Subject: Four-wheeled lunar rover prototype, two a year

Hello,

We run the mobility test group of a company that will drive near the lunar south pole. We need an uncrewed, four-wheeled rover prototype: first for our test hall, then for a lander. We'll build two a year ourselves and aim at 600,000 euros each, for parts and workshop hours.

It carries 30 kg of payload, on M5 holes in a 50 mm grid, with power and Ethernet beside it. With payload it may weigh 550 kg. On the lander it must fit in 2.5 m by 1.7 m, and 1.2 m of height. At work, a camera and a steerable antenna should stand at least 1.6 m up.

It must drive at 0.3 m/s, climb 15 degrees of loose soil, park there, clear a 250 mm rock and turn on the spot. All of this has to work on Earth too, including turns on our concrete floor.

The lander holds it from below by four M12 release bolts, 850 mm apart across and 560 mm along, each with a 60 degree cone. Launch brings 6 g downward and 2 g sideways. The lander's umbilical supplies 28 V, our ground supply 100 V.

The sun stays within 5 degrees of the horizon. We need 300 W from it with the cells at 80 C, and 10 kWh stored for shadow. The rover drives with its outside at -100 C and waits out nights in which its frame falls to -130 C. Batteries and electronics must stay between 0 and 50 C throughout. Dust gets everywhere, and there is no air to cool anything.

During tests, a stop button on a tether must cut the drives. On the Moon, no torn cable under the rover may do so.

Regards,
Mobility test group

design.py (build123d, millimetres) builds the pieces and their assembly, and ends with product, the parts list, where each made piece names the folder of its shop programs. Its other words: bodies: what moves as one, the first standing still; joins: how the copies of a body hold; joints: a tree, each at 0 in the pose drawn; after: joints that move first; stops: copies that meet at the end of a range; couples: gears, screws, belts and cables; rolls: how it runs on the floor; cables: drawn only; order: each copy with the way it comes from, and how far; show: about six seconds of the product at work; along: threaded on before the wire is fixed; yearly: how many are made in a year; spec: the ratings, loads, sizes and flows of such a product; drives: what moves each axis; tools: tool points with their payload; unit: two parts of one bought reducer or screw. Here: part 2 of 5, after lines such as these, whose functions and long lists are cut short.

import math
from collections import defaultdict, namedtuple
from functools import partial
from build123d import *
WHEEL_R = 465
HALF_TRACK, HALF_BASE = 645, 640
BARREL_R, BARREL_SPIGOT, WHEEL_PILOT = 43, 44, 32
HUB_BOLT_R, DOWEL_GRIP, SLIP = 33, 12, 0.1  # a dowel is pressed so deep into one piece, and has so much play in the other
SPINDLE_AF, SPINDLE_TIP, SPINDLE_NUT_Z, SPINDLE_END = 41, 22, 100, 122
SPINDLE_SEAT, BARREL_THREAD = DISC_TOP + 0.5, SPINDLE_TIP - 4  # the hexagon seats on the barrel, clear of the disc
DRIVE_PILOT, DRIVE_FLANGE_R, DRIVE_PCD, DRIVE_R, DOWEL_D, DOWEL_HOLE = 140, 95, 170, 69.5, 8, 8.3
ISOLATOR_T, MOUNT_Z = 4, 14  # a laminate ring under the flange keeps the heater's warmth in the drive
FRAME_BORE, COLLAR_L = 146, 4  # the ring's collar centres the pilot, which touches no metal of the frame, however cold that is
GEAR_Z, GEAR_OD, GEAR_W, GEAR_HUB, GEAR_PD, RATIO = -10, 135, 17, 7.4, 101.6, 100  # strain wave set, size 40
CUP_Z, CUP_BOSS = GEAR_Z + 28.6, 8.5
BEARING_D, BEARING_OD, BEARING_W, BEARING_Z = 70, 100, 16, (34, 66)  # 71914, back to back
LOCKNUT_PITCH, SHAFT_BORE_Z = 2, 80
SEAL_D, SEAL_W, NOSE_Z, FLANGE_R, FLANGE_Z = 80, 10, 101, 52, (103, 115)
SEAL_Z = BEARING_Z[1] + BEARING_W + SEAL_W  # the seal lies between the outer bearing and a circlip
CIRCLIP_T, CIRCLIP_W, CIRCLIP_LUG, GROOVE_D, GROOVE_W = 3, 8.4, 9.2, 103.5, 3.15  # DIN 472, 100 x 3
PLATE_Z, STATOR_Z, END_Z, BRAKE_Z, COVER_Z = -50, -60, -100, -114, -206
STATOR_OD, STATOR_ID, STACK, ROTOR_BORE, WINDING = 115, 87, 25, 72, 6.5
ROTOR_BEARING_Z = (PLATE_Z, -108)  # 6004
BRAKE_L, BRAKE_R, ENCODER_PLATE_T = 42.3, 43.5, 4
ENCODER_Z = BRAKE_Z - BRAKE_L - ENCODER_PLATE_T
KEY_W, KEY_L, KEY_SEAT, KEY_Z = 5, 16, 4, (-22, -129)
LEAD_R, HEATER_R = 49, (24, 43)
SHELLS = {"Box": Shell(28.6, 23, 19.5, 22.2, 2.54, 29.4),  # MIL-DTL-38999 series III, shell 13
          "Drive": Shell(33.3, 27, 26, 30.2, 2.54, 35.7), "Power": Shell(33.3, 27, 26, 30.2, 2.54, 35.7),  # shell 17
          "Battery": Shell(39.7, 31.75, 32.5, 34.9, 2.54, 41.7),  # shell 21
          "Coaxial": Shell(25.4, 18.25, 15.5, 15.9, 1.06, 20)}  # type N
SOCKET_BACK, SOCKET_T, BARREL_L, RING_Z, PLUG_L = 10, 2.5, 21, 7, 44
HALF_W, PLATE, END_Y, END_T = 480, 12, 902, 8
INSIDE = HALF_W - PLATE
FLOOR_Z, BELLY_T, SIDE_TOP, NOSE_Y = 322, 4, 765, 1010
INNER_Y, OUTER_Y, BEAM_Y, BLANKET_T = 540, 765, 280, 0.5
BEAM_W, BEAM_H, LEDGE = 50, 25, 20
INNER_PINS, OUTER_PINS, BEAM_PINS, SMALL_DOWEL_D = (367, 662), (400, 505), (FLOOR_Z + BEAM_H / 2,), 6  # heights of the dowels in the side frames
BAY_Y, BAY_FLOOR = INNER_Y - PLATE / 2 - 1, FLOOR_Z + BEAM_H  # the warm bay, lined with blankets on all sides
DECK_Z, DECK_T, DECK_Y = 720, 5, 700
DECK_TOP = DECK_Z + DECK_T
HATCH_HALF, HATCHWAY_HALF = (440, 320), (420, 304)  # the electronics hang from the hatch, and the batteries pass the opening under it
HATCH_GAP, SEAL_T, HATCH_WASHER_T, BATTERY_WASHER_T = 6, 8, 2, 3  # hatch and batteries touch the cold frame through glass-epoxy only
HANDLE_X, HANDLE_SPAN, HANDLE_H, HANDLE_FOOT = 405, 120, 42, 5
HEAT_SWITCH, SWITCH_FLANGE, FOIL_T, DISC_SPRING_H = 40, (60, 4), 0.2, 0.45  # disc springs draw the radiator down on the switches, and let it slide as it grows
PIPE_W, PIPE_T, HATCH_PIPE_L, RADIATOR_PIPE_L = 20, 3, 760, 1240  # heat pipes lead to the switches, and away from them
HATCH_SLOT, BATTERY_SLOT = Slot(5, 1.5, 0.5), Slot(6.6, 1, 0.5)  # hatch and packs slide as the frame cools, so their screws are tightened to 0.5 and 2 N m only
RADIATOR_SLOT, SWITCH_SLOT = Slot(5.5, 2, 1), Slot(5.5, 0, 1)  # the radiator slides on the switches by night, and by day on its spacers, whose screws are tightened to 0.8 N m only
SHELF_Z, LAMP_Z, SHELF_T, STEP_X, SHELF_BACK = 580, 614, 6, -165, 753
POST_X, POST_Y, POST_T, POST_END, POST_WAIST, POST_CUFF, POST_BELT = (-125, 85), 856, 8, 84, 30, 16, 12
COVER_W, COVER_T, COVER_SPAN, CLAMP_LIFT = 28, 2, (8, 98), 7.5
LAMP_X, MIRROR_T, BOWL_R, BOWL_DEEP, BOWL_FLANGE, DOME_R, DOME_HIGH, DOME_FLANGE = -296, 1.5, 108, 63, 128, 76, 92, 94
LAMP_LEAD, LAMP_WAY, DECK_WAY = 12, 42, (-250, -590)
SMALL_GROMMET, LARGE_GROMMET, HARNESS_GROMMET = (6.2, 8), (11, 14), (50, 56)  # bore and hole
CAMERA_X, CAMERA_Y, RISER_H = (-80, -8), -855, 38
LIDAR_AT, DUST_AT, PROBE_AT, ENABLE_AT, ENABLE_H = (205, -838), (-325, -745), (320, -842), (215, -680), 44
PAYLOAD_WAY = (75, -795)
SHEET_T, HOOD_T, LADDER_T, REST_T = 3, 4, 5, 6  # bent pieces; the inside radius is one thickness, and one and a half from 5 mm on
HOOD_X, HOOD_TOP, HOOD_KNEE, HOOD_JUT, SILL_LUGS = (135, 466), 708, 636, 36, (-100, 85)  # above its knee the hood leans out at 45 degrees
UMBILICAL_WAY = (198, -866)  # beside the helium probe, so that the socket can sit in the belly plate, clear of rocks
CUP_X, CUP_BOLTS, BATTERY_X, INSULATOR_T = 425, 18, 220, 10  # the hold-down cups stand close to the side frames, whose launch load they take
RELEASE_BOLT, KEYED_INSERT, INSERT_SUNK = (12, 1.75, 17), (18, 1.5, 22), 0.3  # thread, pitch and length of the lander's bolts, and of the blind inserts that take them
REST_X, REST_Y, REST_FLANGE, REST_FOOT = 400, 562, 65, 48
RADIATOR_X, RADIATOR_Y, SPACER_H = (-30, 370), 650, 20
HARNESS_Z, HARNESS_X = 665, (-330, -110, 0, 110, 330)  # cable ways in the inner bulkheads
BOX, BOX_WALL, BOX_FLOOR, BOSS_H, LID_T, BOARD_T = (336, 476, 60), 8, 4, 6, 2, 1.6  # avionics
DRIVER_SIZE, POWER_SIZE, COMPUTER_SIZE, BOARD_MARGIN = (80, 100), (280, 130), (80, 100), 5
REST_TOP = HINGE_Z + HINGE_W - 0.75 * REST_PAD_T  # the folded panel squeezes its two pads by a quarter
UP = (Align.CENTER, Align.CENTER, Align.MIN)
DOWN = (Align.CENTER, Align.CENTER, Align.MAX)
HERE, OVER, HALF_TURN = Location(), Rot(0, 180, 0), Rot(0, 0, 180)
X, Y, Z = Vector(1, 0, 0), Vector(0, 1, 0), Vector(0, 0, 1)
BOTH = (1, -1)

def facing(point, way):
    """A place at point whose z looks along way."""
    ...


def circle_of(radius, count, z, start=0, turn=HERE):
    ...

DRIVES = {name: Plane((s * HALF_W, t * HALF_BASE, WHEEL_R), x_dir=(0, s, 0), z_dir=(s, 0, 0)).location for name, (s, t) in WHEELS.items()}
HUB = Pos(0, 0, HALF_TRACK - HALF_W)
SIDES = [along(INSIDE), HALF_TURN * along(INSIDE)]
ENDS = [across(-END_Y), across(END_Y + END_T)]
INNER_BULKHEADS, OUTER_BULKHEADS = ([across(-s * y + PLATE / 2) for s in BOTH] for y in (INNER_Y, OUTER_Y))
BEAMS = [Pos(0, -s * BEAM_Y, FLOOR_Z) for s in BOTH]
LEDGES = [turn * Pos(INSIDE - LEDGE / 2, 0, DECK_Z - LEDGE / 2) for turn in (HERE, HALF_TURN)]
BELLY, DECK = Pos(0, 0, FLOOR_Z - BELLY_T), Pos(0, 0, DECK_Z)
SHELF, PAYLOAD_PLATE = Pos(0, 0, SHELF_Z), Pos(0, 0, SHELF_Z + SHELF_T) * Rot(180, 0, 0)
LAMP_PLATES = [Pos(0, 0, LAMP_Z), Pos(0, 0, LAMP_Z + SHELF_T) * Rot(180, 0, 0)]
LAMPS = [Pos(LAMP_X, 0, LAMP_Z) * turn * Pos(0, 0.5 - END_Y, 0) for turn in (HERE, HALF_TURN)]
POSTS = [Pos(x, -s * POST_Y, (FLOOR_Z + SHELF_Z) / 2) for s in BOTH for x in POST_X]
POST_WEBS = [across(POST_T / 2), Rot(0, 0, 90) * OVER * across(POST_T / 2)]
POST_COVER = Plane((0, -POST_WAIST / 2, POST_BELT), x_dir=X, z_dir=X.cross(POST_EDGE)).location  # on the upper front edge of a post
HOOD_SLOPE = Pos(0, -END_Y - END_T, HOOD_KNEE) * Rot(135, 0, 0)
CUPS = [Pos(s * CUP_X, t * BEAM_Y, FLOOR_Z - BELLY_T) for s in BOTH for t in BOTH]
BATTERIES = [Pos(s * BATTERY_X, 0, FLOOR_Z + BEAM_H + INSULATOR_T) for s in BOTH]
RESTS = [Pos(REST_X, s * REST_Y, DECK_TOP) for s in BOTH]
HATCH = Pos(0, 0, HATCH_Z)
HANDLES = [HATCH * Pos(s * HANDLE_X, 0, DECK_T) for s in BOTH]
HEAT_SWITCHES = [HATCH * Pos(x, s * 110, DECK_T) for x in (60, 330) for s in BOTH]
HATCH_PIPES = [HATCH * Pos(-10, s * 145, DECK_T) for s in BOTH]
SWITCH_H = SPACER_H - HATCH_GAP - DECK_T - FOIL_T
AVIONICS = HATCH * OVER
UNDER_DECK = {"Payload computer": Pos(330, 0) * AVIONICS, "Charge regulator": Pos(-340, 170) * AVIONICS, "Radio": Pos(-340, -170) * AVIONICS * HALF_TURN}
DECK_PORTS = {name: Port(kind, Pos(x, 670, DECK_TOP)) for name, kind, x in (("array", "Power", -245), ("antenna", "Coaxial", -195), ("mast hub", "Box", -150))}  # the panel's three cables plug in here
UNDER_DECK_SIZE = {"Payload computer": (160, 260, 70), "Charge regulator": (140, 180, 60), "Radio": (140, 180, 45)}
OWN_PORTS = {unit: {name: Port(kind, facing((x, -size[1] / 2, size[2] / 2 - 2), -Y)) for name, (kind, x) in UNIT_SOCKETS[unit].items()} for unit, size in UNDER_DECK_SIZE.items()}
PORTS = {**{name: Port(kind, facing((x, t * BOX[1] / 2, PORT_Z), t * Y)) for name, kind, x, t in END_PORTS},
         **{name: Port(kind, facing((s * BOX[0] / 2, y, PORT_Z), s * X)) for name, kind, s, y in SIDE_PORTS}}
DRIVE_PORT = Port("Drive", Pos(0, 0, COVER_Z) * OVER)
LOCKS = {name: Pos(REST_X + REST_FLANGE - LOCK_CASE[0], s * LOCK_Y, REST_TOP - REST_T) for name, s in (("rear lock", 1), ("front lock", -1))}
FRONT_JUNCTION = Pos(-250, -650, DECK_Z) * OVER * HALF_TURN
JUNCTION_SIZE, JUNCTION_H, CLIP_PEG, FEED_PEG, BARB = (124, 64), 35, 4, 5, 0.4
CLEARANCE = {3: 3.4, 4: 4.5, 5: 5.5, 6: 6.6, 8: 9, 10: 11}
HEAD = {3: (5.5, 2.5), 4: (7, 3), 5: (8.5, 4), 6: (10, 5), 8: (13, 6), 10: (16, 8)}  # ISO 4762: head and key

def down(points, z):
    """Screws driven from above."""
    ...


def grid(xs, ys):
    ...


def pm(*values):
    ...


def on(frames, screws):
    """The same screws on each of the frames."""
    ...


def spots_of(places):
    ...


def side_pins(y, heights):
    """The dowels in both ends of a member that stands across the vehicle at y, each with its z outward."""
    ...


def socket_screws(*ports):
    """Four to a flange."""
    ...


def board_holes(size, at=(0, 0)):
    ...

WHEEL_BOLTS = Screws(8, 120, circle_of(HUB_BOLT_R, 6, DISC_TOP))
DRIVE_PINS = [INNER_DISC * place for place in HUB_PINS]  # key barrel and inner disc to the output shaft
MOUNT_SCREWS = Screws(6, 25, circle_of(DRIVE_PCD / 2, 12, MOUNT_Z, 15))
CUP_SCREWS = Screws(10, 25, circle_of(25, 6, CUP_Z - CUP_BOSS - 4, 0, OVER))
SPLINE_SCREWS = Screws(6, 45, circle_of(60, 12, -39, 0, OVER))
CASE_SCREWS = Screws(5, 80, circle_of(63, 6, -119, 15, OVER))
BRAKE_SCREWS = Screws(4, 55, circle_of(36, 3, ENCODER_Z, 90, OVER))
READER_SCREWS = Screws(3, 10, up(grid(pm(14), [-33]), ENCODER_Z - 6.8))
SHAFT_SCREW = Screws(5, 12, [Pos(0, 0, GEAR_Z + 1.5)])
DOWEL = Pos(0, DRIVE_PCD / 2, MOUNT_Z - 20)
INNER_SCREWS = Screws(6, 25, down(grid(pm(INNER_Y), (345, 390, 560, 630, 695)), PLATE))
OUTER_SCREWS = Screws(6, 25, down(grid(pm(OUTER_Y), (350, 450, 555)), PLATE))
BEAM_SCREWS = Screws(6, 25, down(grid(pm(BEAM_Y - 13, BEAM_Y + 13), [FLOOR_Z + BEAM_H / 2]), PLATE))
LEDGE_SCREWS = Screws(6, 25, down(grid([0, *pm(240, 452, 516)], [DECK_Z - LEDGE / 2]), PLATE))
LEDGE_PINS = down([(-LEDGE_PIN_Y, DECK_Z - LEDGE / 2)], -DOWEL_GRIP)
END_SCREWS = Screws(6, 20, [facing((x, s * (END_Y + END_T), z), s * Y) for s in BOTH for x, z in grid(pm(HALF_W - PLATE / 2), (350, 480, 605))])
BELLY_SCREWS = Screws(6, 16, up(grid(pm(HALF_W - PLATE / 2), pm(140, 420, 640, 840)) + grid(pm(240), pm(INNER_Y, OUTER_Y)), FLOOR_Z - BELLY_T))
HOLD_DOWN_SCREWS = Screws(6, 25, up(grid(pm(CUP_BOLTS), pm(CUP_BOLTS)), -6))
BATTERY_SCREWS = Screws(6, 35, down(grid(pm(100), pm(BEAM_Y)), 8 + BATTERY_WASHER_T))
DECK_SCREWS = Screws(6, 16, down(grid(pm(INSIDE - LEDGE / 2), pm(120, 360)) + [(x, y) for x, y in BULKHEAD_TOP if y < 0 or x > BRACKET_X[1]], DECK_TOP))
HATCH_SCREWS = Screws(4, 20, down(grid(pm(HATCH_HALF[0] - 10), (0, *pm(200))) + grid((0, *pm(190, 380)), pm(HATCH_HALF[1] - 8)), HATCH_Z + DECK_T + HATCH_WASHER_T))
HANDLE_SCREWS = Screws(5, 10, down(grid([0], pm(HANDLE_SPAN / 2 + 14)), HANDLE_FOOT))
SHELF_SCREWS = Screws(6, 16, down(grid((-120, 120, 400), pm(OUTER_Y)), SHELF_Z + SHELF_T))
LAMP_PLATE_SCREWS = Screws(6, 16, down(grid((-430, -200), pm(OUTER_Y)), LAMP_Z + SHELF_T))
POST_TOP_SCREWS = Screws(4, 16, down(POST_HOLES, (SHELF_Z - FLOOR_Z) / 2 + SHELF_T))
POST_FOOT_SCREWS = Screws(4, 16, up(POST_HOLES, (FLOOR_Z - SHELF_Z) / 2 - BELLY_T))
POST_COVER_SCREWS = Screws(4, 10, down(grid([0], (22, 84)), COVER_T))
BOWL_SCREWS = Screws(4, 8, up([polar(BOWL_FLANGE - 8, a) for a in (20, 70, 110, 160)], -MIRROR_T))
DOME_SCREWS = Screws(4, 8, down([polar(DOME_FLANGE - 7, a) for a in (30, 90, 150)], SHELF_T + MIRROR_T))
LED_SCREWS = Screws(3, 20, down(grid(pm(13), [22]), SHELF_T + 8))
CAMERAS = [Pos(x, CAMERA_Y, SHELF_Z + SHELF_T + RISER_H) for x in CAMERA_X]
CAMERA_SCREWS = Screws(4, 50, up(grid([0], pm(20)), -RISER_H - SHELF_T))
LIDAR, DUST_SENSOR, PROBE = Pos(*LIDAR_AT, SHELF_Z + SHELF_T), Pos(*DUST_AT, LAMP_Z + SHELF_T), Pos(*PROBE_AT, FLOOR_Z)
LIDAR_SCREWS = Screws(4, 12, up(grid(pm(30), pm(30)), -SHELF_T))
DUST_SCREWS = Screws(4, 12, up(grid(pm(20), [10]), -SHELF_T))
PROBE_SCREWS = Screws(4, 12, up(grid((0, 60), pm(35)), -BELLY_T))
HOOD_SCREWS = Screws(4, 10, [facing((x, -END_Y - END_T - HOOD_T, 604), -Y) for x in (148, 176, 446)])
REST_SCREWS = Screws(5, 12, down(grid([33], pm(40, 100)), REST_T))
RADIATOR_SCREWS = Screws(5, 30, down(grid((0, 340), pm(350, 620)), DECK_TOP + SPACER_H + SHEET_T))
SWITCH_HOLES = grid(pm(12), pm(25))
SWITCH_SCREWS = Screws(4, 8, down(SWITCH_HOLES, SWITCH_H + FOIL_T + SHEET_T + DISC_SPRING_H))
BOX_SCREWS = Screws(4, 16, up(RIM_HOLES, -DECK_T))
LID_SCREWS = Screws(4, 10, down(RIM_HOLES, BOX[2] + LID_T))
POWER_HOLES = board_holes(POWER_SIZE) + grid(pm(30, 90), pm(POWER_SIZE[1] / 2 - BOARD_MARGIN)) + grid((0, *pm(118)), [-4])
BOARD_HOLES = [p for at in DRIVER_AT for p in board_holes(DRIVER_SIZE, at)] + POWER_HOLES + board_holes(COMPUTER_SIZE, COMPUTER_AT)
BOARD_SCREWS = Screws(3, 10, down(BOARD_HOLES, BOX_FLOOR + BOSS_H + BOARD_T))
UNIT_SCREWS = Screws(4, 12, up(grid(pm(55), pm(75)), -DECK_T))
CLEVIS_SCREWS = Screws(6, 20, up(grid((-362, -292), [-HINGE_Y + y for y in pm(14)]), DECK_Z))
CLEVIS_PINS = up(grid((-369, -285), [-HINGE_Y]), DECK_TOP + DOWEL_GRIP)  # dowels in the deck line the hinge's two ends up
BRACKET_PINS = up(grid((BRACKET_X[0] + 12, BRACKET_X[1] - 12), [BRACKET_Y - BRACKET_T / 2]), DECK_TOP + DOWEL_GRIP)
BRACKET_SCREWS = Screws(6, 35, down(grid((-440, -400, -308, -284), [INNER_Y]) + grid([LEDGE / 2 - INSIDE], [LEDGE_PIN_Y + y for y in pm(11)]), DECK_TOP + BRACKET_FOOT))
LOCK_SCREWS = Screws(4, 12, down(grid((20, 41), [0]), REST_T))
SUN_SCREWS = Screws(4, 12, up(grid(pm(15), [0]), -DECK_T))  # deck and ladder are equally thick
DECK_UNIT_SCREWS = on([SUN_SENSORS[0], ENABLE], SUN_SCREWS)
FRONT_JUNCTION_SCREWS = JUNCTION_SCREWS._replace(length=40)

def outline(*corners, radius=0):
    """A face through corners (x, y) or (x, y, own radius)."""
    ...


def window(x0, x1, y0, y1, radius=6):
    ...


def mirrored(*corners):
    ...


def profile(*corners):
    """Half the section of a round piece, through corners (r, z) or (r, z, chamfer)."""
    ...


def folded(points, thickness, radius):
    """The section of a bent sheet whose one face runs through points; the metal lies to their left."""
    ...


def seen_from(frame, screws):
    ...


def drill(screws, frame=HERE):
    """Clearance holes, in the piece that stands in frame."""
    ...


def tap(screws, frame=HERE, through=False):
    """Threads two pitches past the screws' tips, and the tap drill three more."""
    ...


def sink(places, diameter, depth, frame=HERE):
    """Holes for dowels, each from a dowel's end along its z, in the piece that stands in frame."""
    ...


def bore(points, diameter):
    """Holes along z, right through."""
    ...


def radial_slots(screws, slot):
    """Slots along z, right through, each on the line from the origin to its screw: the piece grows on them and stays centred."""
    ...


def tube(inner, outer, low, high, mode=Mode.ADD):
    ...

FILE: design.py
def make_hub_spindle():
    """The lander's launch lock takes hold of it."""
    seat = SPINDLE_SEAT
    with BuildPart() as spindle:
        with BuildSketch(Plane.XY.offset(seat)):
            RegularPolygon(SPINDLE_AF / 2, 6, major_radius=False, rotation=30)
        extrude(amount=16)
        revolve(profile((0, SPINDLE_TIP), (10, SPINDLE_TIP, 1.6), (10, seat - 6), (8.2, seat - 6), (8.2, seat), (15, seat), (15, 76, 1), (11, 76), (11, SPINDLE_NUT_Z, 0.5), (6.5, SPINDLE_NUT_Z),
                        (6.5, SPINDLE_NUT_Z + 4), (8, SPINDLE_NUT_Z + 4), (8, SPINDLE_END, 1.3), (0, SPINDLE_END)), axis=Axis.Z)  # M20, set with thread lock, and M16, each with its relief
    return spindle.part


# ================================================================ wheel drive
def make_output_housing():
    seat, shoulder, pilot = BEARING_OD / 2 - 0.015, BEARING_OD / 2 - 4.5, DRIVE_PILOT / 2 - 0.06
    with BuildPart() as housing:
        revolve(profile((GEAR_OD / 2, -16, 0.5), (pilot, -16, 0.8), (pilot, ISOLATOR_T), (DRIVE_FLANGE_R, ISOLATOR_T, 0.5), (DRIVE_FLANGE_R, MOUNT_Z, 0.5), (76, MOUNT_Z), (58, 38),
                        (58, NOSE_Z, 0.5), (seat, NOSE_Z, 1), (seat, SEAL_Z + GROOVE_W), (GROOVE_D / 2, SEAL_Z + GROOVE_W), (GROOVE_D / 2, SEAL_Z), (seat, SEAL_Z),
                        (seat, BEARING_Z[1]), (shoulder, BEARING_Z[1]), (shoulder, BEARING_Z[0] + BEARING_W), (seat, BEARING_Z[0] + BEARING_W),
                        (seat, BEARING_Z[0]), (53, BEARING_Z[0] - 3), (53, GEAR_Z, 0.5), (GEAR_OD / 2, GEAR_Z)), axis=Axis.Z)
        drill(MOUNT_SCREWS)
        tap(SPLINE_SCREWS)
        sink([DOWEL], DOWEL_D, 20)
    return housing.part


def make_drive_isolator():
    """A narrow ring with a lobe under each screw, and a collar in the frame's bore."""
    lobe, inner = [(76, -8, 4), (DRIVE_FLANGE_R - 2, -8, 6), (DRIVE_FLANGE_R - 2, 8, 6), (76, 8, 4)], DRIVE_PILOT / 2 + 0.075
    with BuildPart() as ring:
        with BuildSketch():
            add(outline(*[(*spots_of([turn * Pos(x, y)])[0], r) for turn in circle_of(0, len(MOUNT_SCREWS.places), 0, 15) for x, y, r in lobe]))
            Circle(inner, mode=Mode.SUBTRACT)
        extrude(amount=ISOLATOR_T)
        revolve(profile((inner, -COLLAR_L), (FRAME_BORE / 2 - 0.05, -COLLAR_L, 0.5), (FRAME_BORE / 2 - 0.05, 0), (inner, 0)), axis=Axis.Z)
        drill(MOUNT_SCREWS)
    return ring.part


def make_bearing_spacer():
    """Between the inner rings, ground to the length of the housing's shoulder: the locknut stops on it, and the matched pair has its own preload."""
    inner, outer, length = BEARING_D / 2 + 0.05, SEAL_D / 2, BEARING_Z[1] - BEARING_Z[0] - BEARING_W
    with BuildPart() as spacer:
        revolve(profile((inner, 0, 0.5), (outer, 0, 0.5), (outer, length, 0.5), (inner, length, 0.5)), axis=Axis.Z)
    return spacer.part


def make_output_shaft():
    pilot, seat = WHEEL_PILOT / 2 - 0.02, BEARING_D / 2
    with BuildPart() as shaft:  # M70 x 2 for the locknut on the inner end of the bearing seat; the seal's land is hardened and plunge-ground; the bore is blind, so that no dust passes the seal
        revolve(profile((10, CUP_Z - 6), (pilot, CUP_Z - 6, 0.5), (pilot, CUP_Z), (seat, CUP_Z, 1.2), (seat, BEARING_Z[1] + BEARING_W), (SEAL_D / 2, BEARING_Z[1] + BEARING_W, 1.5), (SEAL_D / 2, FLANGE_Z[0]),
                        (FLANGE_R - 0.03, FLANGE_Z[0], 0.5), (FLANGE_R - 0.03, FLANGE_Z[1] - 3), (FLANGE_R + 2, FLANGE_Z[1] - 3, 0.3), (FLANGE_R + 2, FLANGE_Z[1], 0.8), (pilot, FLANGE_Z[1]),
                        (pilot, FLANGE_Z[1] + 10, 1), (0, FLANGE_Z[1] + 10), (0, SHAFT_BORE_Z + 10 * math.tan(math.radians(20))), (10, SHAFT_BORE_Z)), axis=Axis.Z)
        tap(CUP_SCREWS)
        tap(on([HUB], WHEEL_BOLTS))
        sink([HUB * place for place in DRIVE_PINS], DOWEL_D + SLIP, 31)
    return shaft.part


def make_labyrinth_ring():
    with BuildPart() as ring:  # bonded on the shaft's flange, against its collar; its skirt runs round the housing's nose
        revolve(profile((FLANGE_R, FLANGE_Z[0] + 1, 0.5), (59, FLANGE_Z[0] + 1), (59, NOSE_Z - 8, 0.5), (62, NOSE_Z - 8, 0.5), (62, FLANGE_Z[1] - 3, 2), (FLANGE_R, FLANGE_Z[1] - 3, 0.5)), axis=Axis.Z)
    return ring.part


def make_clamp_ring():
    with BuildPart() as ring:
        revolve(profile((16, 0, 0.3), (34, 0, 0.5), (34, 4, 0.5), (16, 4, 0.3)), axis=Axis.Z)
        drill(CUP_SCREWS, Pos(0, 0, CUP_Z - CUP_BOSS - 4))
    return ring.part


def make_gear_plate():
    face, pilot = GEAR_Z - GEAR_W, GEAR_OD / 2
    with BuildPart() as plate:
        revolve(profile((pilot, face + 5, 0.5), (DRIVE_R, face + 5, 0.5), (DRIVE_R, PLATE_Z + 4), (pilot - 0.02, PLATE_Z + 4), (pilot - 0.02, PLATE_Z, 0.5), (20.99, PLATE_Z, 0.5), (20.99, PLATE_Z + 12),
                        (18.5, PLATE_Z + 12), (18.5, face - 3), (51, face - 3), (51, face), (pilot, face)), axis=Axis.Z)
        drill(SPLINE_SCREWS)
        with Locations(*SPLINE_SCREWS.places):
            Cylinder(5.5, 12, align=UP, mode=Mode.SUBTRACT)
        tap(CASE_SCREWS)
    return plate.part


def make_motor_housing():
    seat = STATOR_OD / 2 + 0.025
    with BuildPart() as housing:
        revolve(profile((GEAR_OD / 2, PLATE_Z + 3.5, 0.5), (DRIVE_R, PLATE_Z + 3.5, 0.5), (DRIVE_R, END_Z, 0.5), (seat, END_Z, 0.8), (seat, STATOR_Z), (55.7, STATOR_Z), (55.7, PLATE_Z), (GEAR_OD / 2, PLATE_Z)), axis=Axis.Z)
        drill(CASE_SCREWS)
    return housing.part


def make_end_plate():
    floor, seat = ROTOR_BEARING_Z[1] - 1.5, 21.02  # the bearing floats in it, in the cold too
    with BuildPart() as plate:
        revolve(profile((seat, END_Z + 4, 0.5), (STATOR_OD / 2, END_Z + 4, 0.5), (STATOR_OD / 2, END_Z), (DRIVE_R, END_Z, 0.5), (DRIVE_R, BRAKE_Z + 3, 0.5), (54.48, BRAKE_Z + 3), (54.48, BRAKE_Z, 0.5),
                        (12, BRAKE_Z), (12, floor), (seat, floor)), axis=Axis.Z)
        drill(CASE_SCREWS)
        tap(BRAKE_SCREWS, through=True)
        bore([(LEAD_R, 0), (0, LEAD_R)], 7.5)  # the motor's leads, and the heater's
    return plate.part


def make_motor_shaft():
    hub, rotor = GEAR_Z - GEAR_W - GEAR_HUB, STATOR_Z + 2
    with BuildPart() as shaft:
        revolve(profile((0, GEAR_Z - 0.5), (6.99, GEAR_Z - 0.5, 0.5), (6.99, hub), (10, hub, 0.5), (10, PLATE_Z), (13, PLATE_Z), (13, rotor + 3), (38, rotor + 3, 0.5), (38, rotor), (ROTOR_BORE / 2 - 0.02, rotor),
                        (ROTOR_BORE / 2 - 0.02, rotor - STACK - 4, 0.8), (13, rotor - STACK - 4), (13, ROTOR_BEARING_Z[1] + 12), (10, ROTOR_BEARING_Z[1] + 12), (10, ROTOR_BEARING_Z[1] - 2, 0.5),
                        (6.99, ROTOR_BEARING_Z[1] - 2), (6.99, ENCODER_Z), (5.99, ENCODER_Z), (5.99, ENCODER_Z - 18, 0.5), (0, ENCODER_Z - 18)), axis=Axis.Z)
        with BuildSketch(Plane.XZ.offset(-KEY_SEAT)):  # keyways to DIN 6885
            with Locations(*[(0, z) for z in KEY_Z]):
                SlotOverall(KEY_L, KEY_W, rotation=90)
        extrude(amount=-KEY_W, mode=Mode.SUBTRACT)
        tap(SHAFT_SCREW)
    return shaft.part


def make_encoder_plate():
    with BuildPart() as plate:
        tube(18, BRAKE_R + 1, 0, ENCODER_PLATE_T)
        drill(BRAKE_SCREWS, Pos(0, 0, ENCODER_Z))
        tap(READER_SCREWS, Pos(0, 0, ENCODER_Z), through=True)
    return plate.part


def make_drive_cover():
    seat, head, hole = BRAKE_Z + 3, CASE_SCREWS.places[0].position.Z, SHELLS[DRIVE_PORT.kind].hole / 2
    with BuildPart() as cover:
        revolve(profile((54.5, seat, 0.5), (DRIVE_R, seat, 0.5), (DRIVE_R, head, 0.5), (57, head), (57, COVER_Z, 2), (hole, COVER_Z, 0.5), (hole, COVER_Z + 6), (54.5, COVER_Z + 6)), axis=Axis.Z)
        drill(CASE_SCREWS)
        tap(socket_screws(DRIVE_PORT), through=True)
    return cover.part


def make_circular_spline():
    with BuildPart() as spline:
        revolve(profile((0.501 * GEAR_PD, 0), (GEAR_OD / 2, 0, 1.3), (GEAR_OD / 2, GEAR_W, 1.3), (0.501 * GEAR_PD, GEAR_W)), axis=Axis.Z)
        drill(SPLINE_SCREWS, Pos(0, 0, GEAR_Z) * OVER)
    return spline.part


def make_flexspline():
    r, t, low = 0.4965 * GEAR_PD, 1.2, GEAR_Z - CUP_Z
    with BuildPart() as cup:
        revolve(profile((16, low), (32, low), (32, low + t / 2), (r - 4 * t, low + t / 2), (r - t / 2, low + 4 * t), (r - t / 2, -t), (r, 0), (r, GEAR_W), (r - 1.5 * t, GEAR_W),
                        (r - 1.5 * t, low + 4.5 * t), (r - 4.5 * t, low + 1.5 * t), (32, low + 1.5 * t), (32, low + CUP_BOSS), (16, low + CUP_BOSS)), axis=Axis.Z)
        drill(CUP_SCREWS, Pos(0, 0, GEAR_Z) * OVER)
    return cup.part


def keyway(low, high):
    """The keyway of a hub on the 14 mm motor shaft."""
    with Locations((0, 0, low)):
        Box(KEY_W, 9.3, high - low, align=(Align.CENTER, Align.MIN, Align.MIN), mode=Mode.SUBTRACT)


def make_wave_generator():
    r, top = 0.475 * GEAR_PD, GEAR_W - 0.3
    with BuildPart() as plug:
        revolve(profile((7, 0), (r, 0), (r, top), (44.5, top), (44.5, 11), (38.8, 11), (38.8, top), (15.7, top), (15.7, GEAR_W + GEAR_HUB), (7, GEAR_W + GEAR_HUB)), axis=Axis.Z)
        keyway(0, GEAR_W + GEAR_HUB)
    return plug.part


def make_bearing_ring(inner, outer, width):
    with BuildPart() as ring:
        revolve(profile((inner, 0, 0.6), (outer, 0, 0.6), (outer, width, 0.6), (inner, width, 0.6)), axis=Axis.Z)
    return ring.part


def make_outer_ring(land, ring, outer, width):
    """An outer ring with its balls and shields, which stand back from its faces."""
    with BuildPart() as part:
        revolve(profile((land, 0.7), (ring, 0.7), (ring, 0), (outer, 0, 0.6), (outer, width, 0.6), (ring, width), (ring, width - 0.7), (land, width - 0.7)), axis=Axis.Z)
    return part.part


def make_locknut():
    with BuildPart() as nut:
        revolve(profile((BEARING_D / 2, 0), (46, 0, 0.5), (46, 9.5), (41.5, 12), (BEARING_D / 2, 12)), axis=Axis.Z)
        with PolarLocations(46, 4):
            Box(7, 8, 30, mode=Mode.SUBTRACT)
    return nut.part


def make_seal_case():
    r = BEARING_OD / 2 + 0.03
    with BuildPart() as case:  # sold 0.25 over its bore, of which the cold takes 0.03; drawn nearly as it sits
        revolve(profile((42, 0), (r, 0, 0.5), (r, SEAL_W, 0.5), (47, SEAL_W), (47, 3), (44, 3), (44, 2), (48.5, 2), (48.5, 1), (42, 1)), axis=Axis.Z)
    return case.part


def make_shaft_seal():
    with BuildPart() as lip:  # clamped in its case, and sold under the shaft's size; drawn as it sits
        revolve(profile((42.2, 1), (48.5, 1), (48.5, 2), (43, 2), (43.6, 8), (43, SEAL_W - 0.5), (42.3, SEAL_W - 0.5), (SEAL_D / 2, 7.2), (42, 2.8)), axis=Axis.Z)
    return lip.part


def make_circlip():
    r = GROOVE_D / 2
    with BuildPart() as clip:
        with BuildSketch():
            Circle(r)
            with Locations((0, -0.2 * CIRCLIP_W)):
                Circle(r - 0.8 * CIRCLIP_W, mode=Mode.SUBTRACT)
            add(window(-13, 13, -r, CIRCLIP_LUG - r, 2))
            Circle(r, mode=Mode.INTERSECT)
            add(window(-6, 6, -2 * r, 0, 0), mode=Mode.SUBTRACT)
        extrude(amount=CIRCLIP_T)
        bore(grid(pm(9.5), [0.65 * CIRCLIP_LUG - r]), 3.5)  # for the pliers
    return clip.part


def make_stator():
    with BuildPart() as stack:
        tube(STATOR_ID / 2, STATOR_OD / 2, 0, STACK)
    return stack.part


def make_windings():
    with BuildPart() as windings:
        for low in (-WINDING, STACK):
            tube(STATOR_ID / 2 + 1.3, STATOR_OD / 2 - 2.8, low, low + WINDING)
        with Locations((0, 0, -WINDING), (0, 0, STACK + WINDING)):
            with PolarLocations(LEAD_R, 24, 7.5):
                Box(14, 1.3, 1.5 * WINDING, mode=Mode.SUBTRACT)  # between the coils
    return windings.part


def make_rotor():
    with BuildPart() as rotor:
        tube(ROTOR_BORE / 2, STATOR_ID / 2 - 0.6, -2, STACK + 2)
        with PolarLocations(STATOR_ID / 2, 28):
            Box(8, 0.5, 4 * STACK, mode=Mode.SUBTRACT)  # between the magnets
    return rotor.part


def make_brake_body():
    with BuildPart() as body:
        tube(12.5, BRAKE_R, 0, 6)  # friction flange
        revolve(profile((12.5, 12.1), (BRAKE_R, 12.1), (BRAKE_R, BRAKE_L, 0.9), (12.5, BRAKE_L)), axis=Axis.Z)  # armature and coil
        with PolarLocations(36, 3, 90):
            Cylinder(4, 14, align=UP)
            Cylinder(2.15, BRAKE_L, align=UP, mode=Mode.SUBTRACT)
    return body.part


def make_brake_disc():
    with BuildPart() as disc:
        revolve(profile((7, 6.05), (31, 6.05), (31, 12.05), (12, 12.05), (12, 24), (7, 24)), axis=Axis.Z)
        keyway(6, 24)
    return disc.part


def make_encoder_ring():
    with BuildPart() as ring:
        revolve(profile((6, 0), (15.9, 0), (15.9, 10), (11, 10), (11, 18, 0.5), (6, 18)), axis=Axis.Z)
        with Locations(facing((0, 0, 14), Y)):
            Cylinder(1.5, 12, align=UP, mode=Mode.SUBTRACT)
    return ring.part


def make_encoder_reader():
    with BuildPart() as reader:
        extrude(window(-17.5, 17.5, -41.1, -16.1, 1.5), 10)
        drill(READER_SCREWS, Pos(0, 0, ENCODER_Z) * OVER)
        with Locations(*seen_from(Pos(0, 0, ENCODER_Z) * OVER, READER_SCREWS)):
            Cylinder(2.9, 4, align=UP, mode=Mode.SUBTRACT)
    return reader.part


def make_key():
    with BuildPart() as key:
        with BuildSketch(Plane.XZ):
            SlotOverall(KEY_L, KEY_W, rotation=90)
        extrude(amount=-KEY_W)
    return key.part


def make_ring(inner, outer, height):
    """Washers, spacers and the like."""
    with BuildPart() as ring:
        tube(inner / 2, outer / 2, 0, height)
    return ring.part


def make_wave_washer():
    with BuildPart() as washer:  # drawn 0.2 into the bearing that it presses on
        extrude(Plane.XZ * folded([(11 * k, 1.5 * (k % 2) - 0.1) for k in range(-2, 3)], 0.4, 12), 22, both=True)
        tube(17.5, 20.5, 0, 1.7, mode=Mode.INTERSECT)
    return washer.part


def make_gear_heater():
    with BuildPart() as heater:
        tube(*HEATER_R, 0, 0.3)
        extrude(window(-8, 8, HEATER_R[1] - 11, HEATER_R[1] - 1, 1), 3.5)  # thermostat and thermal fuse
    return heater.part


def barrel(kind, place=HERE):
    """The front of a socket."""
    with Locations(place):
        Box(SHELLS[kind].flange, SHELLS[kind].flange, SOCKET_T, align=UP)
        Cylinder(SHELLS[kind].barrel / 2, BARREL_L, align=UP)


def make_socket(kind):
    with BuildPart() as socket:
        barrel(kind)
        fillet(socket.edges().filter_by(Axis.Z).group_by(SortBy.LENGTH)[0], 2.5)
        revolve(profile((0, -SOCKET_BACK), (SHELLS[kind].hole / 2 - 0.25, -SOCKET_BACK, 0.5), (SHELLS[kind].hole / 2 - 0.25, 0), (0, 0)), axis=Axis.Z)
        drill(socket_screws((kind, HERE)))
    return socket.part


def make_plug(kind):
    """With its coupling ring and backshell."""
    inner, outer, floor = SHELLS[kind].barrel / 2, SHELLS[kind].ring / 2, BARREL_L + 1
    with BuildPart() as plug:
        revolve(profile((inner, RING_Z), (outer, RING_Z, 0.8), (outer, floor + 4, 0.8), (inner - 1, floor + 4), (inner - 1, PLUG_L - 8), (0.6 * inner, PLUG_L), (0, PLUG_L), (0, floor), (inner, floor)), axis=Axis.Z)
    return plug.part


def make_dowel(diameter, length):
    with BuildPart() as pin:
        revolve(profile((0, 0), (diameter / 2, 0, diameter / 10), (diameter / 2, length, diameter / 10), (0, length)), axis=Axis.Z)
    return pin.part


def make_screw(size, length):
    head, key = HEAD[size]
    with BuildPart() as screw:
        revolve(profile((0, -length), (size / 2, -length), (size / 2, 0), (head / 2, 0), (head / 2, size, 0.08 * size), (0, size)), axis=Axis.Z)
        with BuildSketch(Plane.XY.offset(size)):
            RegularPolygon(key / 2, 6, major_radius=False)
        extrude(amount=-0.55 * size, mode=Mode.SUBTRACT)
    return screw.part


def make_set_screw():
    with BuildPart() as screw:
        revolve(profile((0, -5), (1.5, -5, 0.4), (1.5, 0), (0, 0)), axis=Axis.Z)
        with BuildSketch():
            RegularPolygon(0.75, 6, major_radius=False)
        extrude(amount=-1.5, mode=Mode.SUBTRACT)
    return screw.part


def make_nut(size, flats, height, collar=0):
    with BuildPart() as nut:
        with BuildSketch():
            RegularPolygon(flats / 2, 6, major_radius=False)
        extrude(amount=height)
        revolve(profile((0, 0), (0.6 * flats, 0, 0.1 * flats), (0.6 * flats, height, 0.1 * flats), (0, height)), axis=Axis.Z, mode=Mode.INTERSECT)
        if collar:
            revolve(profile((0, height), (0.47 * flats, height), (0.47 * flats, height + collar, 1), (0, height + collar)), axis=Axis.Z)
        bore([(0, 0)], size)
    return nut.part


# ================================================================ chassis
def truss(x0, x1, low, high, bays, bar):
    """The triangular windows of a Warren truss between x0 and x1, with half windows at the ends; the first diagonal falls from x0."""
    step = (x1 - x0) / bays
    side, tip = bar / 2 * math.hypot(step, high - low) / (high - low), bar / 2 * math.hypot(step, high - low) / step
    windows = []
    for k in range(bays + 1):
        x, (base, apex) = x0 + k * step, (high, low + tip) if k % 2 else (low, high - tip)
        windows.append(outline((x - (step - side) * (k > 0), base), (x + (step - side) * (k < bays), base), (x, apex), radius=8))
    return windows


def make_side_frame():
    nose = [(END_Y, FLOOR_Z, 0), (END_Y, 630, 0), (925, 630, 6), (NOSE_Y - 14, 728, 6), (NOSE_Y, 728, 3), (NOSE_Y, SIDE_TOP, 3)]
    bays = [[(786, 350), (878, 350), (878, 612), (786, 612)], [(930, 672), (974, 733), (974, 744), (930, 744)], [(886, 738), (866, 640), (800, 640)],
            [(850, 738), (764, 640), (700, 640), (700, 738)], [(565, 585), (680, 585), (680, 690), (565, 690)]]
    with BuildPart() as frame:
        with BuildSketch():
            add(outline(*nose, *mirrored(*nose)))
            add([outline(*corners, radius=6) for bay in bays for corners in (bay, mirrored(*bay))], mode=Mode.SUBTRACT)
            add(truss(-515, 515, 362, 688, 4, 30), mode=Mode.SUBTRACT)
        extrude(amount=PLATE)
        drives = [DRIVES["front left"], DRIVES["rear left"]]
        bore([(y, WHEEL_R) for y in pm(HALF_BASE)], FRAME_BORE)
        bore([(y, WHEEL_R + DRIVE_PCD / 2) for y in pm(HALF_BASE)], DOWEL_HOLE)
        tap(on(drives, MOUNT_SCREWS), SIDES[0], through=True)
        for screws in (INNER_SCREWS, OUTER_SCREWS, BEAM_SCREWS, LEDGE_SCREWS):
            drill(screws)
        bore(grid(pm(INNER_Y), INNER_PINS) + grid(pm(OUTER_Y), OUTER_PINS), SMALL_DOWEL_D + SLIP)
        bore(grid(pm(BEAM_Y), BEAM_PINS) + spots_of(LEDGE_PINS), DOWEL_D + SLIP)
        tap(END_SCREWS, SIDES[0])
        tap(BELLY_SCREWS, SIDES[0])
    return frame.part


def make_end_frame():
    edge, low, sill = HALF_W + 2, FLOOR_Z - BELLY_T, 352
    lug = lambda x: [(x - 14, sill, 4), (x - 7, sill + 18, 6), (x + 7, sill + 18, 6), (x + 14, sill, 4)]
    with BuildPart() as frame:
        with BuildSketch():
            add(outline((-edge, low), (edge, low), (edge, 626), (428, 626), (428, 540, 6), (335, 540, 6), (335, 592, 8), (192, 592, 4), (192, 615), (-400, 615, 4), (-412, 626), (-edge, 626), radius=2))
            with Locations((LAMP_X, LAMP_Z + 58)):
                Circle(126, mode=Mode.SUBTRACT)  # the lamp's cradle
            add([window(-466, -349, sill, 515), window(-338, -225, sill, 515), window(213, 323, 539, 576),
                 outline((213, sill), (295, sill, 3), (295, sill - 9, 3), (466, sill - 9), (466, 523), (322, 523), (322, 435), (302, 435), (302, 523), (213, 523), radius=6),
                 outline((-214, sill), *lug(SILL_LUGS[0]), (-6, sill), (-6, 590), (-155, 590), (-214, 528), radius=6),
                 outline((6, sill), *lug(SILL_LUGS[1]), (202, sill), (202, 576), (175, 576), (160, 590), (6, 590), radius=6)], mode=Mode.SUBTRACT)
        extrude(amount=END_T)
        bore(grid(SILL_LUGS, [sill + 8]), 5)  # for the blankets' ties
        drill(END_SCREWS, ENDS[0])
        tap(HOOD_SCREWS, ENDS[0], through=True)
    return frame.part

def make_outer_bulkhead():
    with BuildPart() as bulkhead:
        with BuildSketch():
            add(outline((-INSIDE, FLOOR_Z), (INSIDE, FLOOR_Z), (INSIDE, SHELF_Z), (STEP_X, SHELF_Z), (STEP_X, LAMP_Z), (-INSIDE, LAMP_Z)))
            add(truss(-435, 435, 346, 556, 4, 20), mode=Mode.SUBTRACT)
        extrude(amount=PLATE)
        for screws in (on(SIDES, OUTER_SCREWS), BELLY_SCREWS, SHELF_SCREWS, LAMP_PLATE_SCREWS):
            tap(screws, OUTER_BULKHEADS[0])
        sink(side_pins(-OUTER_Y, OUTER_PINS), SMALL_DOWEL_D, DOWEL_GRIP, OUTER_BULKHEADS[0])
    return bulkhead.part


def make_inner_bulkhead():
    with BuildPart() as bulkhead:
        with BuildSketch():
            add(window(-INSIDE, INSIDE, FLOOR_Z, DECK_Z, 0))
            add(truss(-435, 435, 352, 610, 4, 28), mode=Mode.SUBTRACT)
        extrude(amount=PLATE)
        bore([(x, HARNESS_Z) for x in HARNESS_X], HARNESS_GROMMET[1])
        for screws in (on(SIDES, INNER_SCREWS), BELLY_SCREWS, DECK_SCREWS):
            tap(screws, INNER_BULKHEADS[0])
        tap(BRACKET_SCREWS, INNER_BULKHEADS[1])  # one piece serves both ends
        sink(side_pins(-INNER_Y, INNER_PINS), SMALL_DOWEL_D, DOWEL_GRIP, INNER_BULKHEADS[0])
    return bulkhead.part


def blanket(outer, *openings):
    with BuildPart() as film:
        with BuildSketch():
            add(outer)
            for opening in openings:
                add(opening, mode=Mode.SUBTRACT)
        extrude(amount=BLANKET_T)
    return film.part


def rounds(points, diameter):
    return [Pos(x, y) * Circle(diameter / 2, mode=Mode.PRIVATE) for x, y in points]


def hatch_outline(half):
    return window(-half[0], half[0], -half[1], half[1], 10)


def make_end_blanket():
    return blanket(window(1 - INSIDE, INSIDE - 1, BAY_FLOOR + 1, DECK_Z - 1, 2), *rounds(grid(HARNESS_X, [HARNESS_Z]), HARNESS_GROMMET[1] + 6))


def make_side_blanket():
    return blanket(window(-BAY_Y, BAY_Y, BAY_FLOOR + 1, DECK_Z - LEDGE - 1, 2))


def make_floor_blanket():
    return blanket(window(1 - INSIDE, INSIDE - 1, 1 - BAY_Y, BAY_Y - 1, 2), *rounds(spots_of(on(BATTERIES, BATTERY_SCREWS).places), 22))


def make_roof_blanket():
    tips = [(x, y) for screws in (RADIATOR_SCREWS, on(RESTS, REST_SCREWS), CLEVIS_SCREWS) for x, y in spots_of(screws.places) if abs(y) < BAY_Y]
    return blanket(window(LEDGE + 1 - INSIDE, INSIDE - LEDGE - 1, -BAY_Y, BAY_Y, 2), hatch_outline(HATCHWAY_HALF), *rounds(tips, 11), *rounds(spots_of(HATCH_SCREWS.places), 6))


def make_hatch_blanket():
    heads = [spot for screws in (on([AVIONICS], BOX_SCREWS), on(UNDER_DECK.values(), UNIT_SCREWS)) for spot in spots_of(screws.places)]
    washers = rounds(spots_of(HATCH_SCREWS.places), 10 + 2 * HATCH_SLOT.inward)
    half, foot, long, wide = HEAT_SWITCH / 2 + 1, HANDLE_SPAN / 2, HATCH_PIPE_L / 2 + 1, PIPE_W / 2 + 1
    switches = [window(x - half, x + half, y - half, y + half, 1) for x, y in spots_of(HEAT_SWITCHES)]
    pipes = [window(x - long, x + long, y - wide, y + wide, 1) for x, y in spots_of(HATCH_PIPES)]
    feet = [window(x - 9, x + 9, *sorted((s * (foot - 8), s * (foot + 23))), 1) for x in pm(HANDLE_X) for s in BOTH]
    return blanket(hatch_outline(HATCH_HALF), *rounds(heads, 10), *washers, *switches, *pipes, *feet)


def make_cross_beam():
    with BuildPart() as beam:
        Box(2 * INSIDE, BEAM_W, BEAM_H, align=UP)
        for screws in (on(SIDES, BEAM_SCREWS), on(CUPS, HOLD_DOWN_SCREWS), on(BATTERIES, BATTERY_SCREWS)):
            tap(screws, BEAMS[0])
        sink(side_pins(-BEAM_Y, BEAM_PINS), DOWEL_D, DOWEL_GRIP, BEAMS[0])
        bore([(x, 0) for x in pm(CUP_X)], KEYED_INSERT[0])  # M18 x 1.5
    return beam.part


def make_hold_down_insert():
    """Takes a release bolt of the lander from below; its closed end keeps the warm bay shut, and the bolt's stub stays in it"""
    (bolt, _, deep), (size, _, length) = RELEASE_BOLT, KEYED_INSERT
    with BuildPart() as insert:
        revolve(profile((bolt / 2, 0, 0.8), (size / 2, 0), (size / 2, length, 1), (0, length), (0, deep + 2), (bolt / 2, deep)), axis=Axis.Z)
    return insert.part


def make_deck_ledge():
    with BuildPart() as ledge:
        Box(LEDGE, 2 * INNER_Y - PLATE - 2, LEDGE)
        tap(on(SIDES, LEDGE_SCREWS), LEDGES[0], through=True)
        tap(DECK_SCREWS, LEDGES[0], through=True)
        tap(BRACKET_SCREWS, LEDGES[1], through=True)  # one piece serves both sides
        sink([SIDES[0] * place for place in LEDGE_PINS], DOWEL_D, DOWEL_GRIP, LEDGES[0])
    return ledge.part


def make_belly_plate():
    with BuildPart() as belly:
        extrude(window(-HALF_W - 2, HALF_W + 2, 0.5 - END_Y, END_Y - 0.5, 2), BELLY_T)
        for screws in (BELLY_SCREWS, on(CUPS, HOLD_DOWN_SCREWS), on(POSTS, POST_FOOT_SCREWS), on([PROBE], PROBE_SCREWS)):
            drill(screws, BELLY)
        bore(grid(pm(CUP_X), pm(BEAM_Y)), 20)
        bore([UMBILICAL_WAY], 16.4)  # the umbilical's socket
    return belly.part


def make_deck():
    with BuildPart() as deck:
        extrude(window(1 - INSIDE, INSIDE - 1, -DECK_Y, DECK_Y), DECK_T)
        extrude(hatch_outline(HATCHWAY_HALF), DECK_T, mode=Mode.SUBTRACT)
        for screws in (DECK_SCREWS, CLEVIS_SCREWS, BRACKET_SCREWS, DECK_UNIT_SCREWS):
            drill(screws, DECK)
        bore(spots_of(CLEVIS_PINS + BRACKET_PINS), SMALL_DOWEL_D + SLIP)
        for kind, place in DECK_PORTS.values():
            bore(spots_of([place]), SHELLS[kind].hole)
        tap(socket_screws(*DECK_PORTS.values()), DECK, through=True)
        tap(HATCH_SCREWS, DECK, through=True)
        tap(on(RESTS, REST_SCREWS), DECK, through=True)
        tap(RADIATOR_SCREWS, DECK, through=True)
        tap(on([FRONT_JUNCTION], FRONT_JUNCTION_SCREWS), DECK, through=True)
        bore([DECK_WAY], LARGE_GROMMET[1])  # the sun sensor's cable
        bore([ENABLE_AT], 10)  # the enable socket's boot
    return deck.part


def make_hatch():
    with BuildPart() as hatch:
        extrude(hatch_outline(HATCH_HALF), DECK_T)
        radial_slots(HATCH_SCREWS, HATCH_SLOT)
        for screws in (on([AVIONICS], BOX_SCREWS), on(UNDER_DECK.values(), UNIT_SCREWS)):
            drill(screws, HATCH)
        tap(on(HANDLES, HANDLE_SCREWS), HATCH, through=True)
    return hatch.part


def make_hatch_seal():  # keeps the dust out, and the spacers in their places; the hatch squeezes it by a quarter
    with BuildPart() as seal:
        extrude(hatch_outline(HATCH_HALF), SEAL_T)
        extrude(hatch_outline(HATCHWAY_HALF), SEAL_T, mode=Mode.SUBTRACT)
        bore(spots_of(HATCH_SCREWS.places), 8)
    return seal.part


def make_handle():
    half = HANDLE_SPAN / 2
    with BuildPart() as handle:
        extrude(Plane.YZ * folded([(half + 5, 0), (half + 5, HANDLE_H), (-half - 5, HANDLE_H), (-half - 5, 0)], 10, 8), 7, both=True)
        for s in BOTH:
            extrude(window(-8, 8, *sorted((s * (half - 7), s * (half + 22))), 3), HANDLE_FOOT)
        drill(HANDLE_SCREWS)
    return handle.part


def make_slab(long, wide, thick):
    """Pads, films and the like."""
    with BuildPart() as slab:
        Box(long, wide, thick, align=UP)
    return slab.part


def make_heat_switch():
    long, thick = SWITCH_FLANGE
    with BuildPart() as switch:
        Box(HEAT_SWITCH, HEAT_SWITCH, SWITCH_H, align=UP)
        with Locations((0, 0, SWITCH_H)):
            Box(HEAT_SWITCH, long, thick, align=DOWN)
        bore(SWITCH_HOLES, SWITCH_SCREWS.size)
    return switch.part


def make_thermal_foil():
    with BuildPart() as foil:
        Box(HEAT_SWITCH, SWITCH_FLANGE[0], FOIL_T, align=UP)
        bore(SWITCH_HOLES, CLEARANCE[SWITCH_SCREWS.size])
    return foil.part


def make_disc_spring():
    with BuildPart() as spring:  # drawn unloaded; its screw presses it down by 0.15
        revolve(profile((4, 0), (4, 0.4), (2.1, 0.6), (2.1, 0.2)), axis=Axis.Z)
    return spring.part


def make_enable_socket():
    with BuildPart() as socket:
        extrude(window(-25, 25, -15, 15, 3), ENABLE_H)
        Cylinder(4.9, DECK_T + 3, align=DOWN)
        with Locations((0, 0, ENABLE_H)):
            Cylinder(8, 10, align=UP)
        tap(SUN_SCREWS)
    return socket.part


def make_enable_plug():
    with BuildPart() as plug:
        extrude(window(-22, 22, -13, 13, 4), 27)
        Cylinder(8, 10, align=UP, mode=Mode.SUBTRACT)
    return plug.part


def make_radiator():
    with BuildPart() as radiator:
        extrude(window(*RADIATOR_X, -RADIATOR_Y, RADIATOR_Y, 10), SHEET_T)
        radial_slots(RADIATOR_SCREWS, RADIATOR_SLOT)
        radial_slots(on(HEAT_SWITCHES, SWITCH_SCREWS), SWITCH_SLOT)
    return radiator.part


def shelf_plate():
    extrude(window(STEP_X + 2, INSIDE - 1, 0.5 - END_Y, -SHELF_BACK, 3), SHELF_T)
    drill(SHELF_SCREWS, SHELF)
    drill(on(POSTS, POST_TOP_SCREWS), SHELF)


def make_sensor_shelf():
    with BuildPart() as shelf:
        shelf_plate()
        drill(on(CAMERAS, CAMERA_SCREWS), SHELF)
        drill(on([LIDAR], LIDAR_SCREWS), SHELF)
    return shelf.part


def make_payload_plate():  # M5 on a 50 mm grid
    with BuildPart() as plate:
        shelf_plate()
        bore(grid([-50, 0, *range(150, 451, 50)], (-800, -850)), 5)
        bore([PAYLOAD_WAY], 16.4)  # the payload's socket
    return plate.part


def make_lamp_plate():
    with BuildPart() as plate:
        extrude(window(1 - INSIDE, STEP_X, 0.5 - END_Y, -705, 3), SHELF_T)
        drill(LAMP_PLATE_SCREWS, LAMP_PLATES[0])
        drill(on([DUST_SENSOR], DUST_SCREWS), LAMP_PLATES[0])
        for screws in (BOWL_SCREWS, DOME_SCREWS):
            tap(on(LAMPS[:1], screws), LAMP_PLATES[0], through=True)
        drill(on(LAMPS[:1], LED_SCREWS), LAMP_PLATES[0])
        bore([(LAMP_X, LAMP_WAY + 0.5 - END_Y)], SMALL_GROMMET[1])  # from one LED module to the other
    return plate.part


def make_post_web():
    """Two of these, slot in slot, make an hourglass post."""
    high = (SHELF_Z - FLOOR_Z) / 2
    side = [(POST_END / 2, -high, 0), (POST_END / 2, POST_CUFF - high, 6), (POST_WAIST / 2, -POST_BELT, 20), (POST_WAIST / 2, POST_BELT, 20), (POST_END / 2, high - POST_CUFF, 6), (POST_END / 2, high, 0)]
    with BuildPart() as web:
        with BuildSketch():
            add(outline(*side, *mirrored(*side)))
            add(window(-POST_T / 2 - 0.25, POST_T / 2 + 0.25, -0.2, high, 0), mode=Mode.SUBTRACT)
        extrude(amount=POST_T)
        for screws in (POST_TOP_SCREWS, POST_FOOT_SCREWS):
            tap(screws._replace(length=POST_FOOT_SCREWS.length + (SHELF_T - BELLY_T) * (screws is POST_TOP_SCREWS)), POST_WEBS[0])
        tap(on([POST_COVER], POST_COVER_SCREWS), POST_WEBS[1])
    return web.part


def make_post_cover():
    (low, high), half = COVER_SPAN, COVER_W / 2
    with BuildPart() as cover:
        extrude(outline((-half, low, 12), (half, low, 12), (half, high), (-half, high), radius=2), COVER_T)
        drill(POST_COVER_SCREWS)
    return cover.part


def make_post_clamp():
    with BuildPart() as clamp:
        Box(52, 10, 3, align=UP)
        with Locations(*[facing((x, 0, CLAMP_LIFT), X) for x in pm(21)]):
            Cylinder(5.5, 10)
            Cylinder(3.1, 10, mode=Mode.SUBTRACT)
    return clamp.part


def reflector(radius, depth, flange):
    """A spun shell, flange on z = 0, of which the half at +y is kept."""
    cap = min(depth, radius)
    ball = (radius**2 + cap**2) / (2 * cap)
    with BuildSketch(mode=Mode.PRIVATE) as section:
        for grow, mode in ((MIRROR_T, Mode.ADD), (0, Mode.SUBTRACT)):
            with BuildSketch(mode=mode) as side:
                with Locations((0, depth - ball)):
                    Circle(ball + grow)
                if depth > cap:
                    Rectangle(2 * (radius + grow), 2 * (depth - cap))
                add(window(0, 2 * flange, -10, 2 * depth, 0), mode=Mode.INTERSECT)
                add(window(0, flange, -10, grow, 0))
                fillet(side.vertices().sort_by_distance((radius + grow, grow, 0))[0], 3 * MIRROR_T - grow)
    revolve(Plane.XZ * section.sketch, axis=Axis.Z, revolution_arc=180)


def make_lower_reflector():
    with BuildPart() as bowl:
        reflector(BOWL_R, BOWL_DEEP, BOWL_FLANGE)
        drill(BOWL_SCREWS, OVER)
    return bowl.part


def make_upper_reflector():
    with BuildPart() as dome:
        reflector(DOME_R, DOME_HIGH, DOME_FLANGE)
        drill(DOME_SCREWS, Pos(0, 0, SHELF_T))
        with Locations(facing((0, DOME_R, LAMP_LEAD), Y)):
            Cylinder(SMALL_GROMMET[1] / 2, 6, mode=Mode.SUBTRACT)  # the lamp's cable
    return dome.part


def make_led_module(lower):
    """The two modules of a lamp are screwed together through the lamp plate."""
    with BuildPart() as module:
        extrude(window(-18, 18, 10, 34, 3), 8)
        with Locations((0, 22, 8)):
            Cone(7, 5, 4, align=UP)
        bore([(x, 22) for x in pm(13)], 3 if lower else CLEARANCE[3])
    return module.part


def make_camera_riser():
    with BuildPart() as riser:
        Box(25, 60, RISER_H, align=DOWN)
        drill(CAMERA_SCREWS)
    return riser.part


def make_lidar_hood():
    left, right = HOOD_X
    face, brow, top = -END_Y - END_T, -END_Y - END_T - HOOD_JUT, HOOD_TOP - HOOD_T
    with BuildPart() as hood:
        extrude(Plane.YZ.offset(left) * folded([(face, 594), (face, HOOD_KNEE), (brow, HOOD_KNEE + HOOD_JUT), (brow, top), (face + 60, top)], HOOD_T, HOOD_T), right - left, dir=X)
        extrude(Plane.XZ.offset(-face) * outline((190, 585), (428, 585), (428, HOOD_KNEE), (208, HOOD_KNEE), (208, 620, 3), (190, 620, 3)), 2 * HOOD_T, dir=-Y, mode=Mode.SUBTRACT)
        extrude(HOOD_SLOPE * outline((208, -10), (428, -10), (428, 12, 4), (280, 12, 4), (280, 40, 4), (208, 40, 4)), 2 * HOOD_T, both=True, mode=Mode.SUBTRACT)  # the lidar's window
        drill(HOOD_SCREWS)
    return hood.part


def make_umbilical_socket():
    with BuildPart() as socket:
        revolve(profile((0, -26), (9, -26), (13, -18), (13, 0), (8, 0), (8, 12), (0, 12)), axis=Axis.Z)
    return socket.part


def make_grommet(inner, hole, wall):
    """Its lip springs out behind the wall."""
    bore_r, r = inner / 2, hole / 2
    with BuildPart() as grommet:
        revolve(profile((bore_r, -wall - 1.5), (r - 0.2, -wall - 1.5), (r + 2 * BARB, -wall), (r, -wall), (r, 0), (r + 1.5, 0), (r + 1.5, 1.5), (bore_r, 1.5)), axis=Axis.Z)
    return grommet.part


def make_panel_rest():
    """Stands on the deck; the folded panel lies on its top flange."""
    high = REST_TOP - DECK_TOP
    side = [(125, -9), (125, 20, 6), (240, 85, 10), (240, 158, 10), (134, high - 22, 6), (134, high + 9)]
    with BuildPart() as rest:
        extrude(Plane.XZ * folded([(REST_FLANGE, high), (0, high), (0, 0), (REST_FOOT, 0)], REST_T, 1.5 * REST_T), 250, both=True)
        extrude(Plane.YZ * outline(*side, *mirrored(*side)), REST_FLANGE, dir=X, mode=Mode.INTERSECT)
        with BuildSketch(Plane.YZ):
            wing = [(68, 120), (218, 120), (218, 148), (126, high - 34), (68, high - 34)]
            foot = [(68, 30), (110, 30), (190, 76), (68, 76)]
            add([outline(*corners, radius=5) for bay in (wing, foot) for corners in (bay, mirrored(*bay))])
            add([window(-50, 50, 120, high - 34, 5), window(-50, 50, 30, 76, 5)])
        extrude(amount=REST_T, mode=Mode.SUBTRACT)
        drill(REST_SCREWS)
        for place, lock in zip(RESTS, LOCKS.values()):  # one piece serves both ends
            drill(on([lock], LOCK_SCREWS), place)
        with Locations(*down(spots_of(REST_SCREWS.places), high)):
            Cylinder(5, REST_T, align=DOWN, mode=Mode.SUBTRACT)  # the driver's way to the screws
    return rest.part


def make_hold_down_cup():  # the lander's cone seats in it
    with BuildPart() as cup:
        revolve(profile((6.5, 3.5), (9.95, 3.5, 0.5), (9.95, 0), (35, 0, 0.5), (35, -6, 0.5), (18.5, -6), (18.5, -24, 0.5), (15, -24), (6.5, -24 + 8.5 * math.sqrt(3))), axis=Axis.Z)
        drill(HOLD_DOWN_SCREWS)
    return cup.part


def make_battery():
    with BuildPart() as pack:
        extrude(window(-150, 150, -300, 300), 8)
        extrude(window(-150, 150, -250, 250, 12), 200)
        with Locations(*[(0, y, 200) for y in range(-200, 201, 100)]):
            Box(280, 8, 3, align=UP)
        with Locations((0, -150, 200), (0, 150, 200)):
            Cylinder(15, 14, align=UP)  # power and signal sockets
        with Locations((0, -225, 200), (0, 225, 200)):  # lifting eyes
            Cylinder(10, 8, align=UP)
            with Locations((0, 0, 22)):
                Torus(14, 4, rotation=(90, 0, 0))
        radial_slots(BATTERY_SCREWS, BATTERY_SLOT)
    return pack.part


def make_avionics_box():  # its floor lies against the hatch, which passes the heat on through the heat switches to the radiator
    wide, long, high = BOX
    with BuildPart() as box:
        extrude(window(-wide / 2, wide / 2, -long / 2, long / 2, 8), high)
        with BuildSketch(Plane.XY.offset(BOX_FLOOR)):
            RectangleRounded(wide - 2 * BOX_WALL, long - 2 * BOX_WALL, 11)
        extrude(amount=high, mode=Mode.SUBTRACT)
        with Locations(*down(BOARD_HOLES, BOX_FLOOR)):
            Cylinder(3.5, BOSS_H, align=UP)
        tap(BOARD_SCREWS, through=True)
        tap(BOX_SCREWS)
        tap(LID_SCREWS)
        for kind, place in PORTS.values():
            with Locations(place):
                Cylinder(SHELLS[kind].hole / 2, BOX_WALL, align=DOWN, mode=Mode.SUBTRACT)
        tap(socket_screws(*PORTS.values()), through=True)
    return box.part


def make_avionics_lid():
    with BuildPart() as lid:
        extrude(window(-BOX[0] / 2 - 2, BOX[0] / 2 + 2, -BOX[1] / 2 - 2, BOX[1] / 2 + 2, 10), LID_T)
        drill(LID_SCREWS, Pos(0, 0, BOX[2]))
    return lid.part


def bare_board(size, holes=None):
    with BuildPart() as board:
        extrude(window(-size[0] / 2, size[0] / 2, -size[1] / 2, size[1] / 2, 0), BOARD_T)
        bore(holes or board_holes(size), 3.2)
    return board.part


def make_motor_driver():
    return bare_board(DRIVER_SIZE)


def make_power_board():
    return bare_board(POWER_SIZE, POWER_HOLES)


def make_flight_computer():
    with BuildPart() as computer:
        add(bare_board(COMPUTER_SIZE))
        with Locations((0, 0, BOARD_T)):
            Box(58, 76, 12, align=UP)
    return computer.part


def make_finned_case(unit):
    """A sealed unit of the electronics, screwed under the hatch."""
    size = UNDER_DECK_SIZE[unit]
    with BuildPart() as case:
        extrude(window(-size[0] / 2, size[0] / 2, -size[1] / 2, size[1] / 2), size[2])
        with Locations((0, 0, size[2])):
            with GridLocations(0, 16, 1, size[1] // 16 - 2):
                Box(size[0], 9, 16, mode=Mode.SUBTRACT)
        for port in OWN_PORTS[unit].values():
            barrel(*port)
        tap(UNIT_SCREWS)
    return case.part
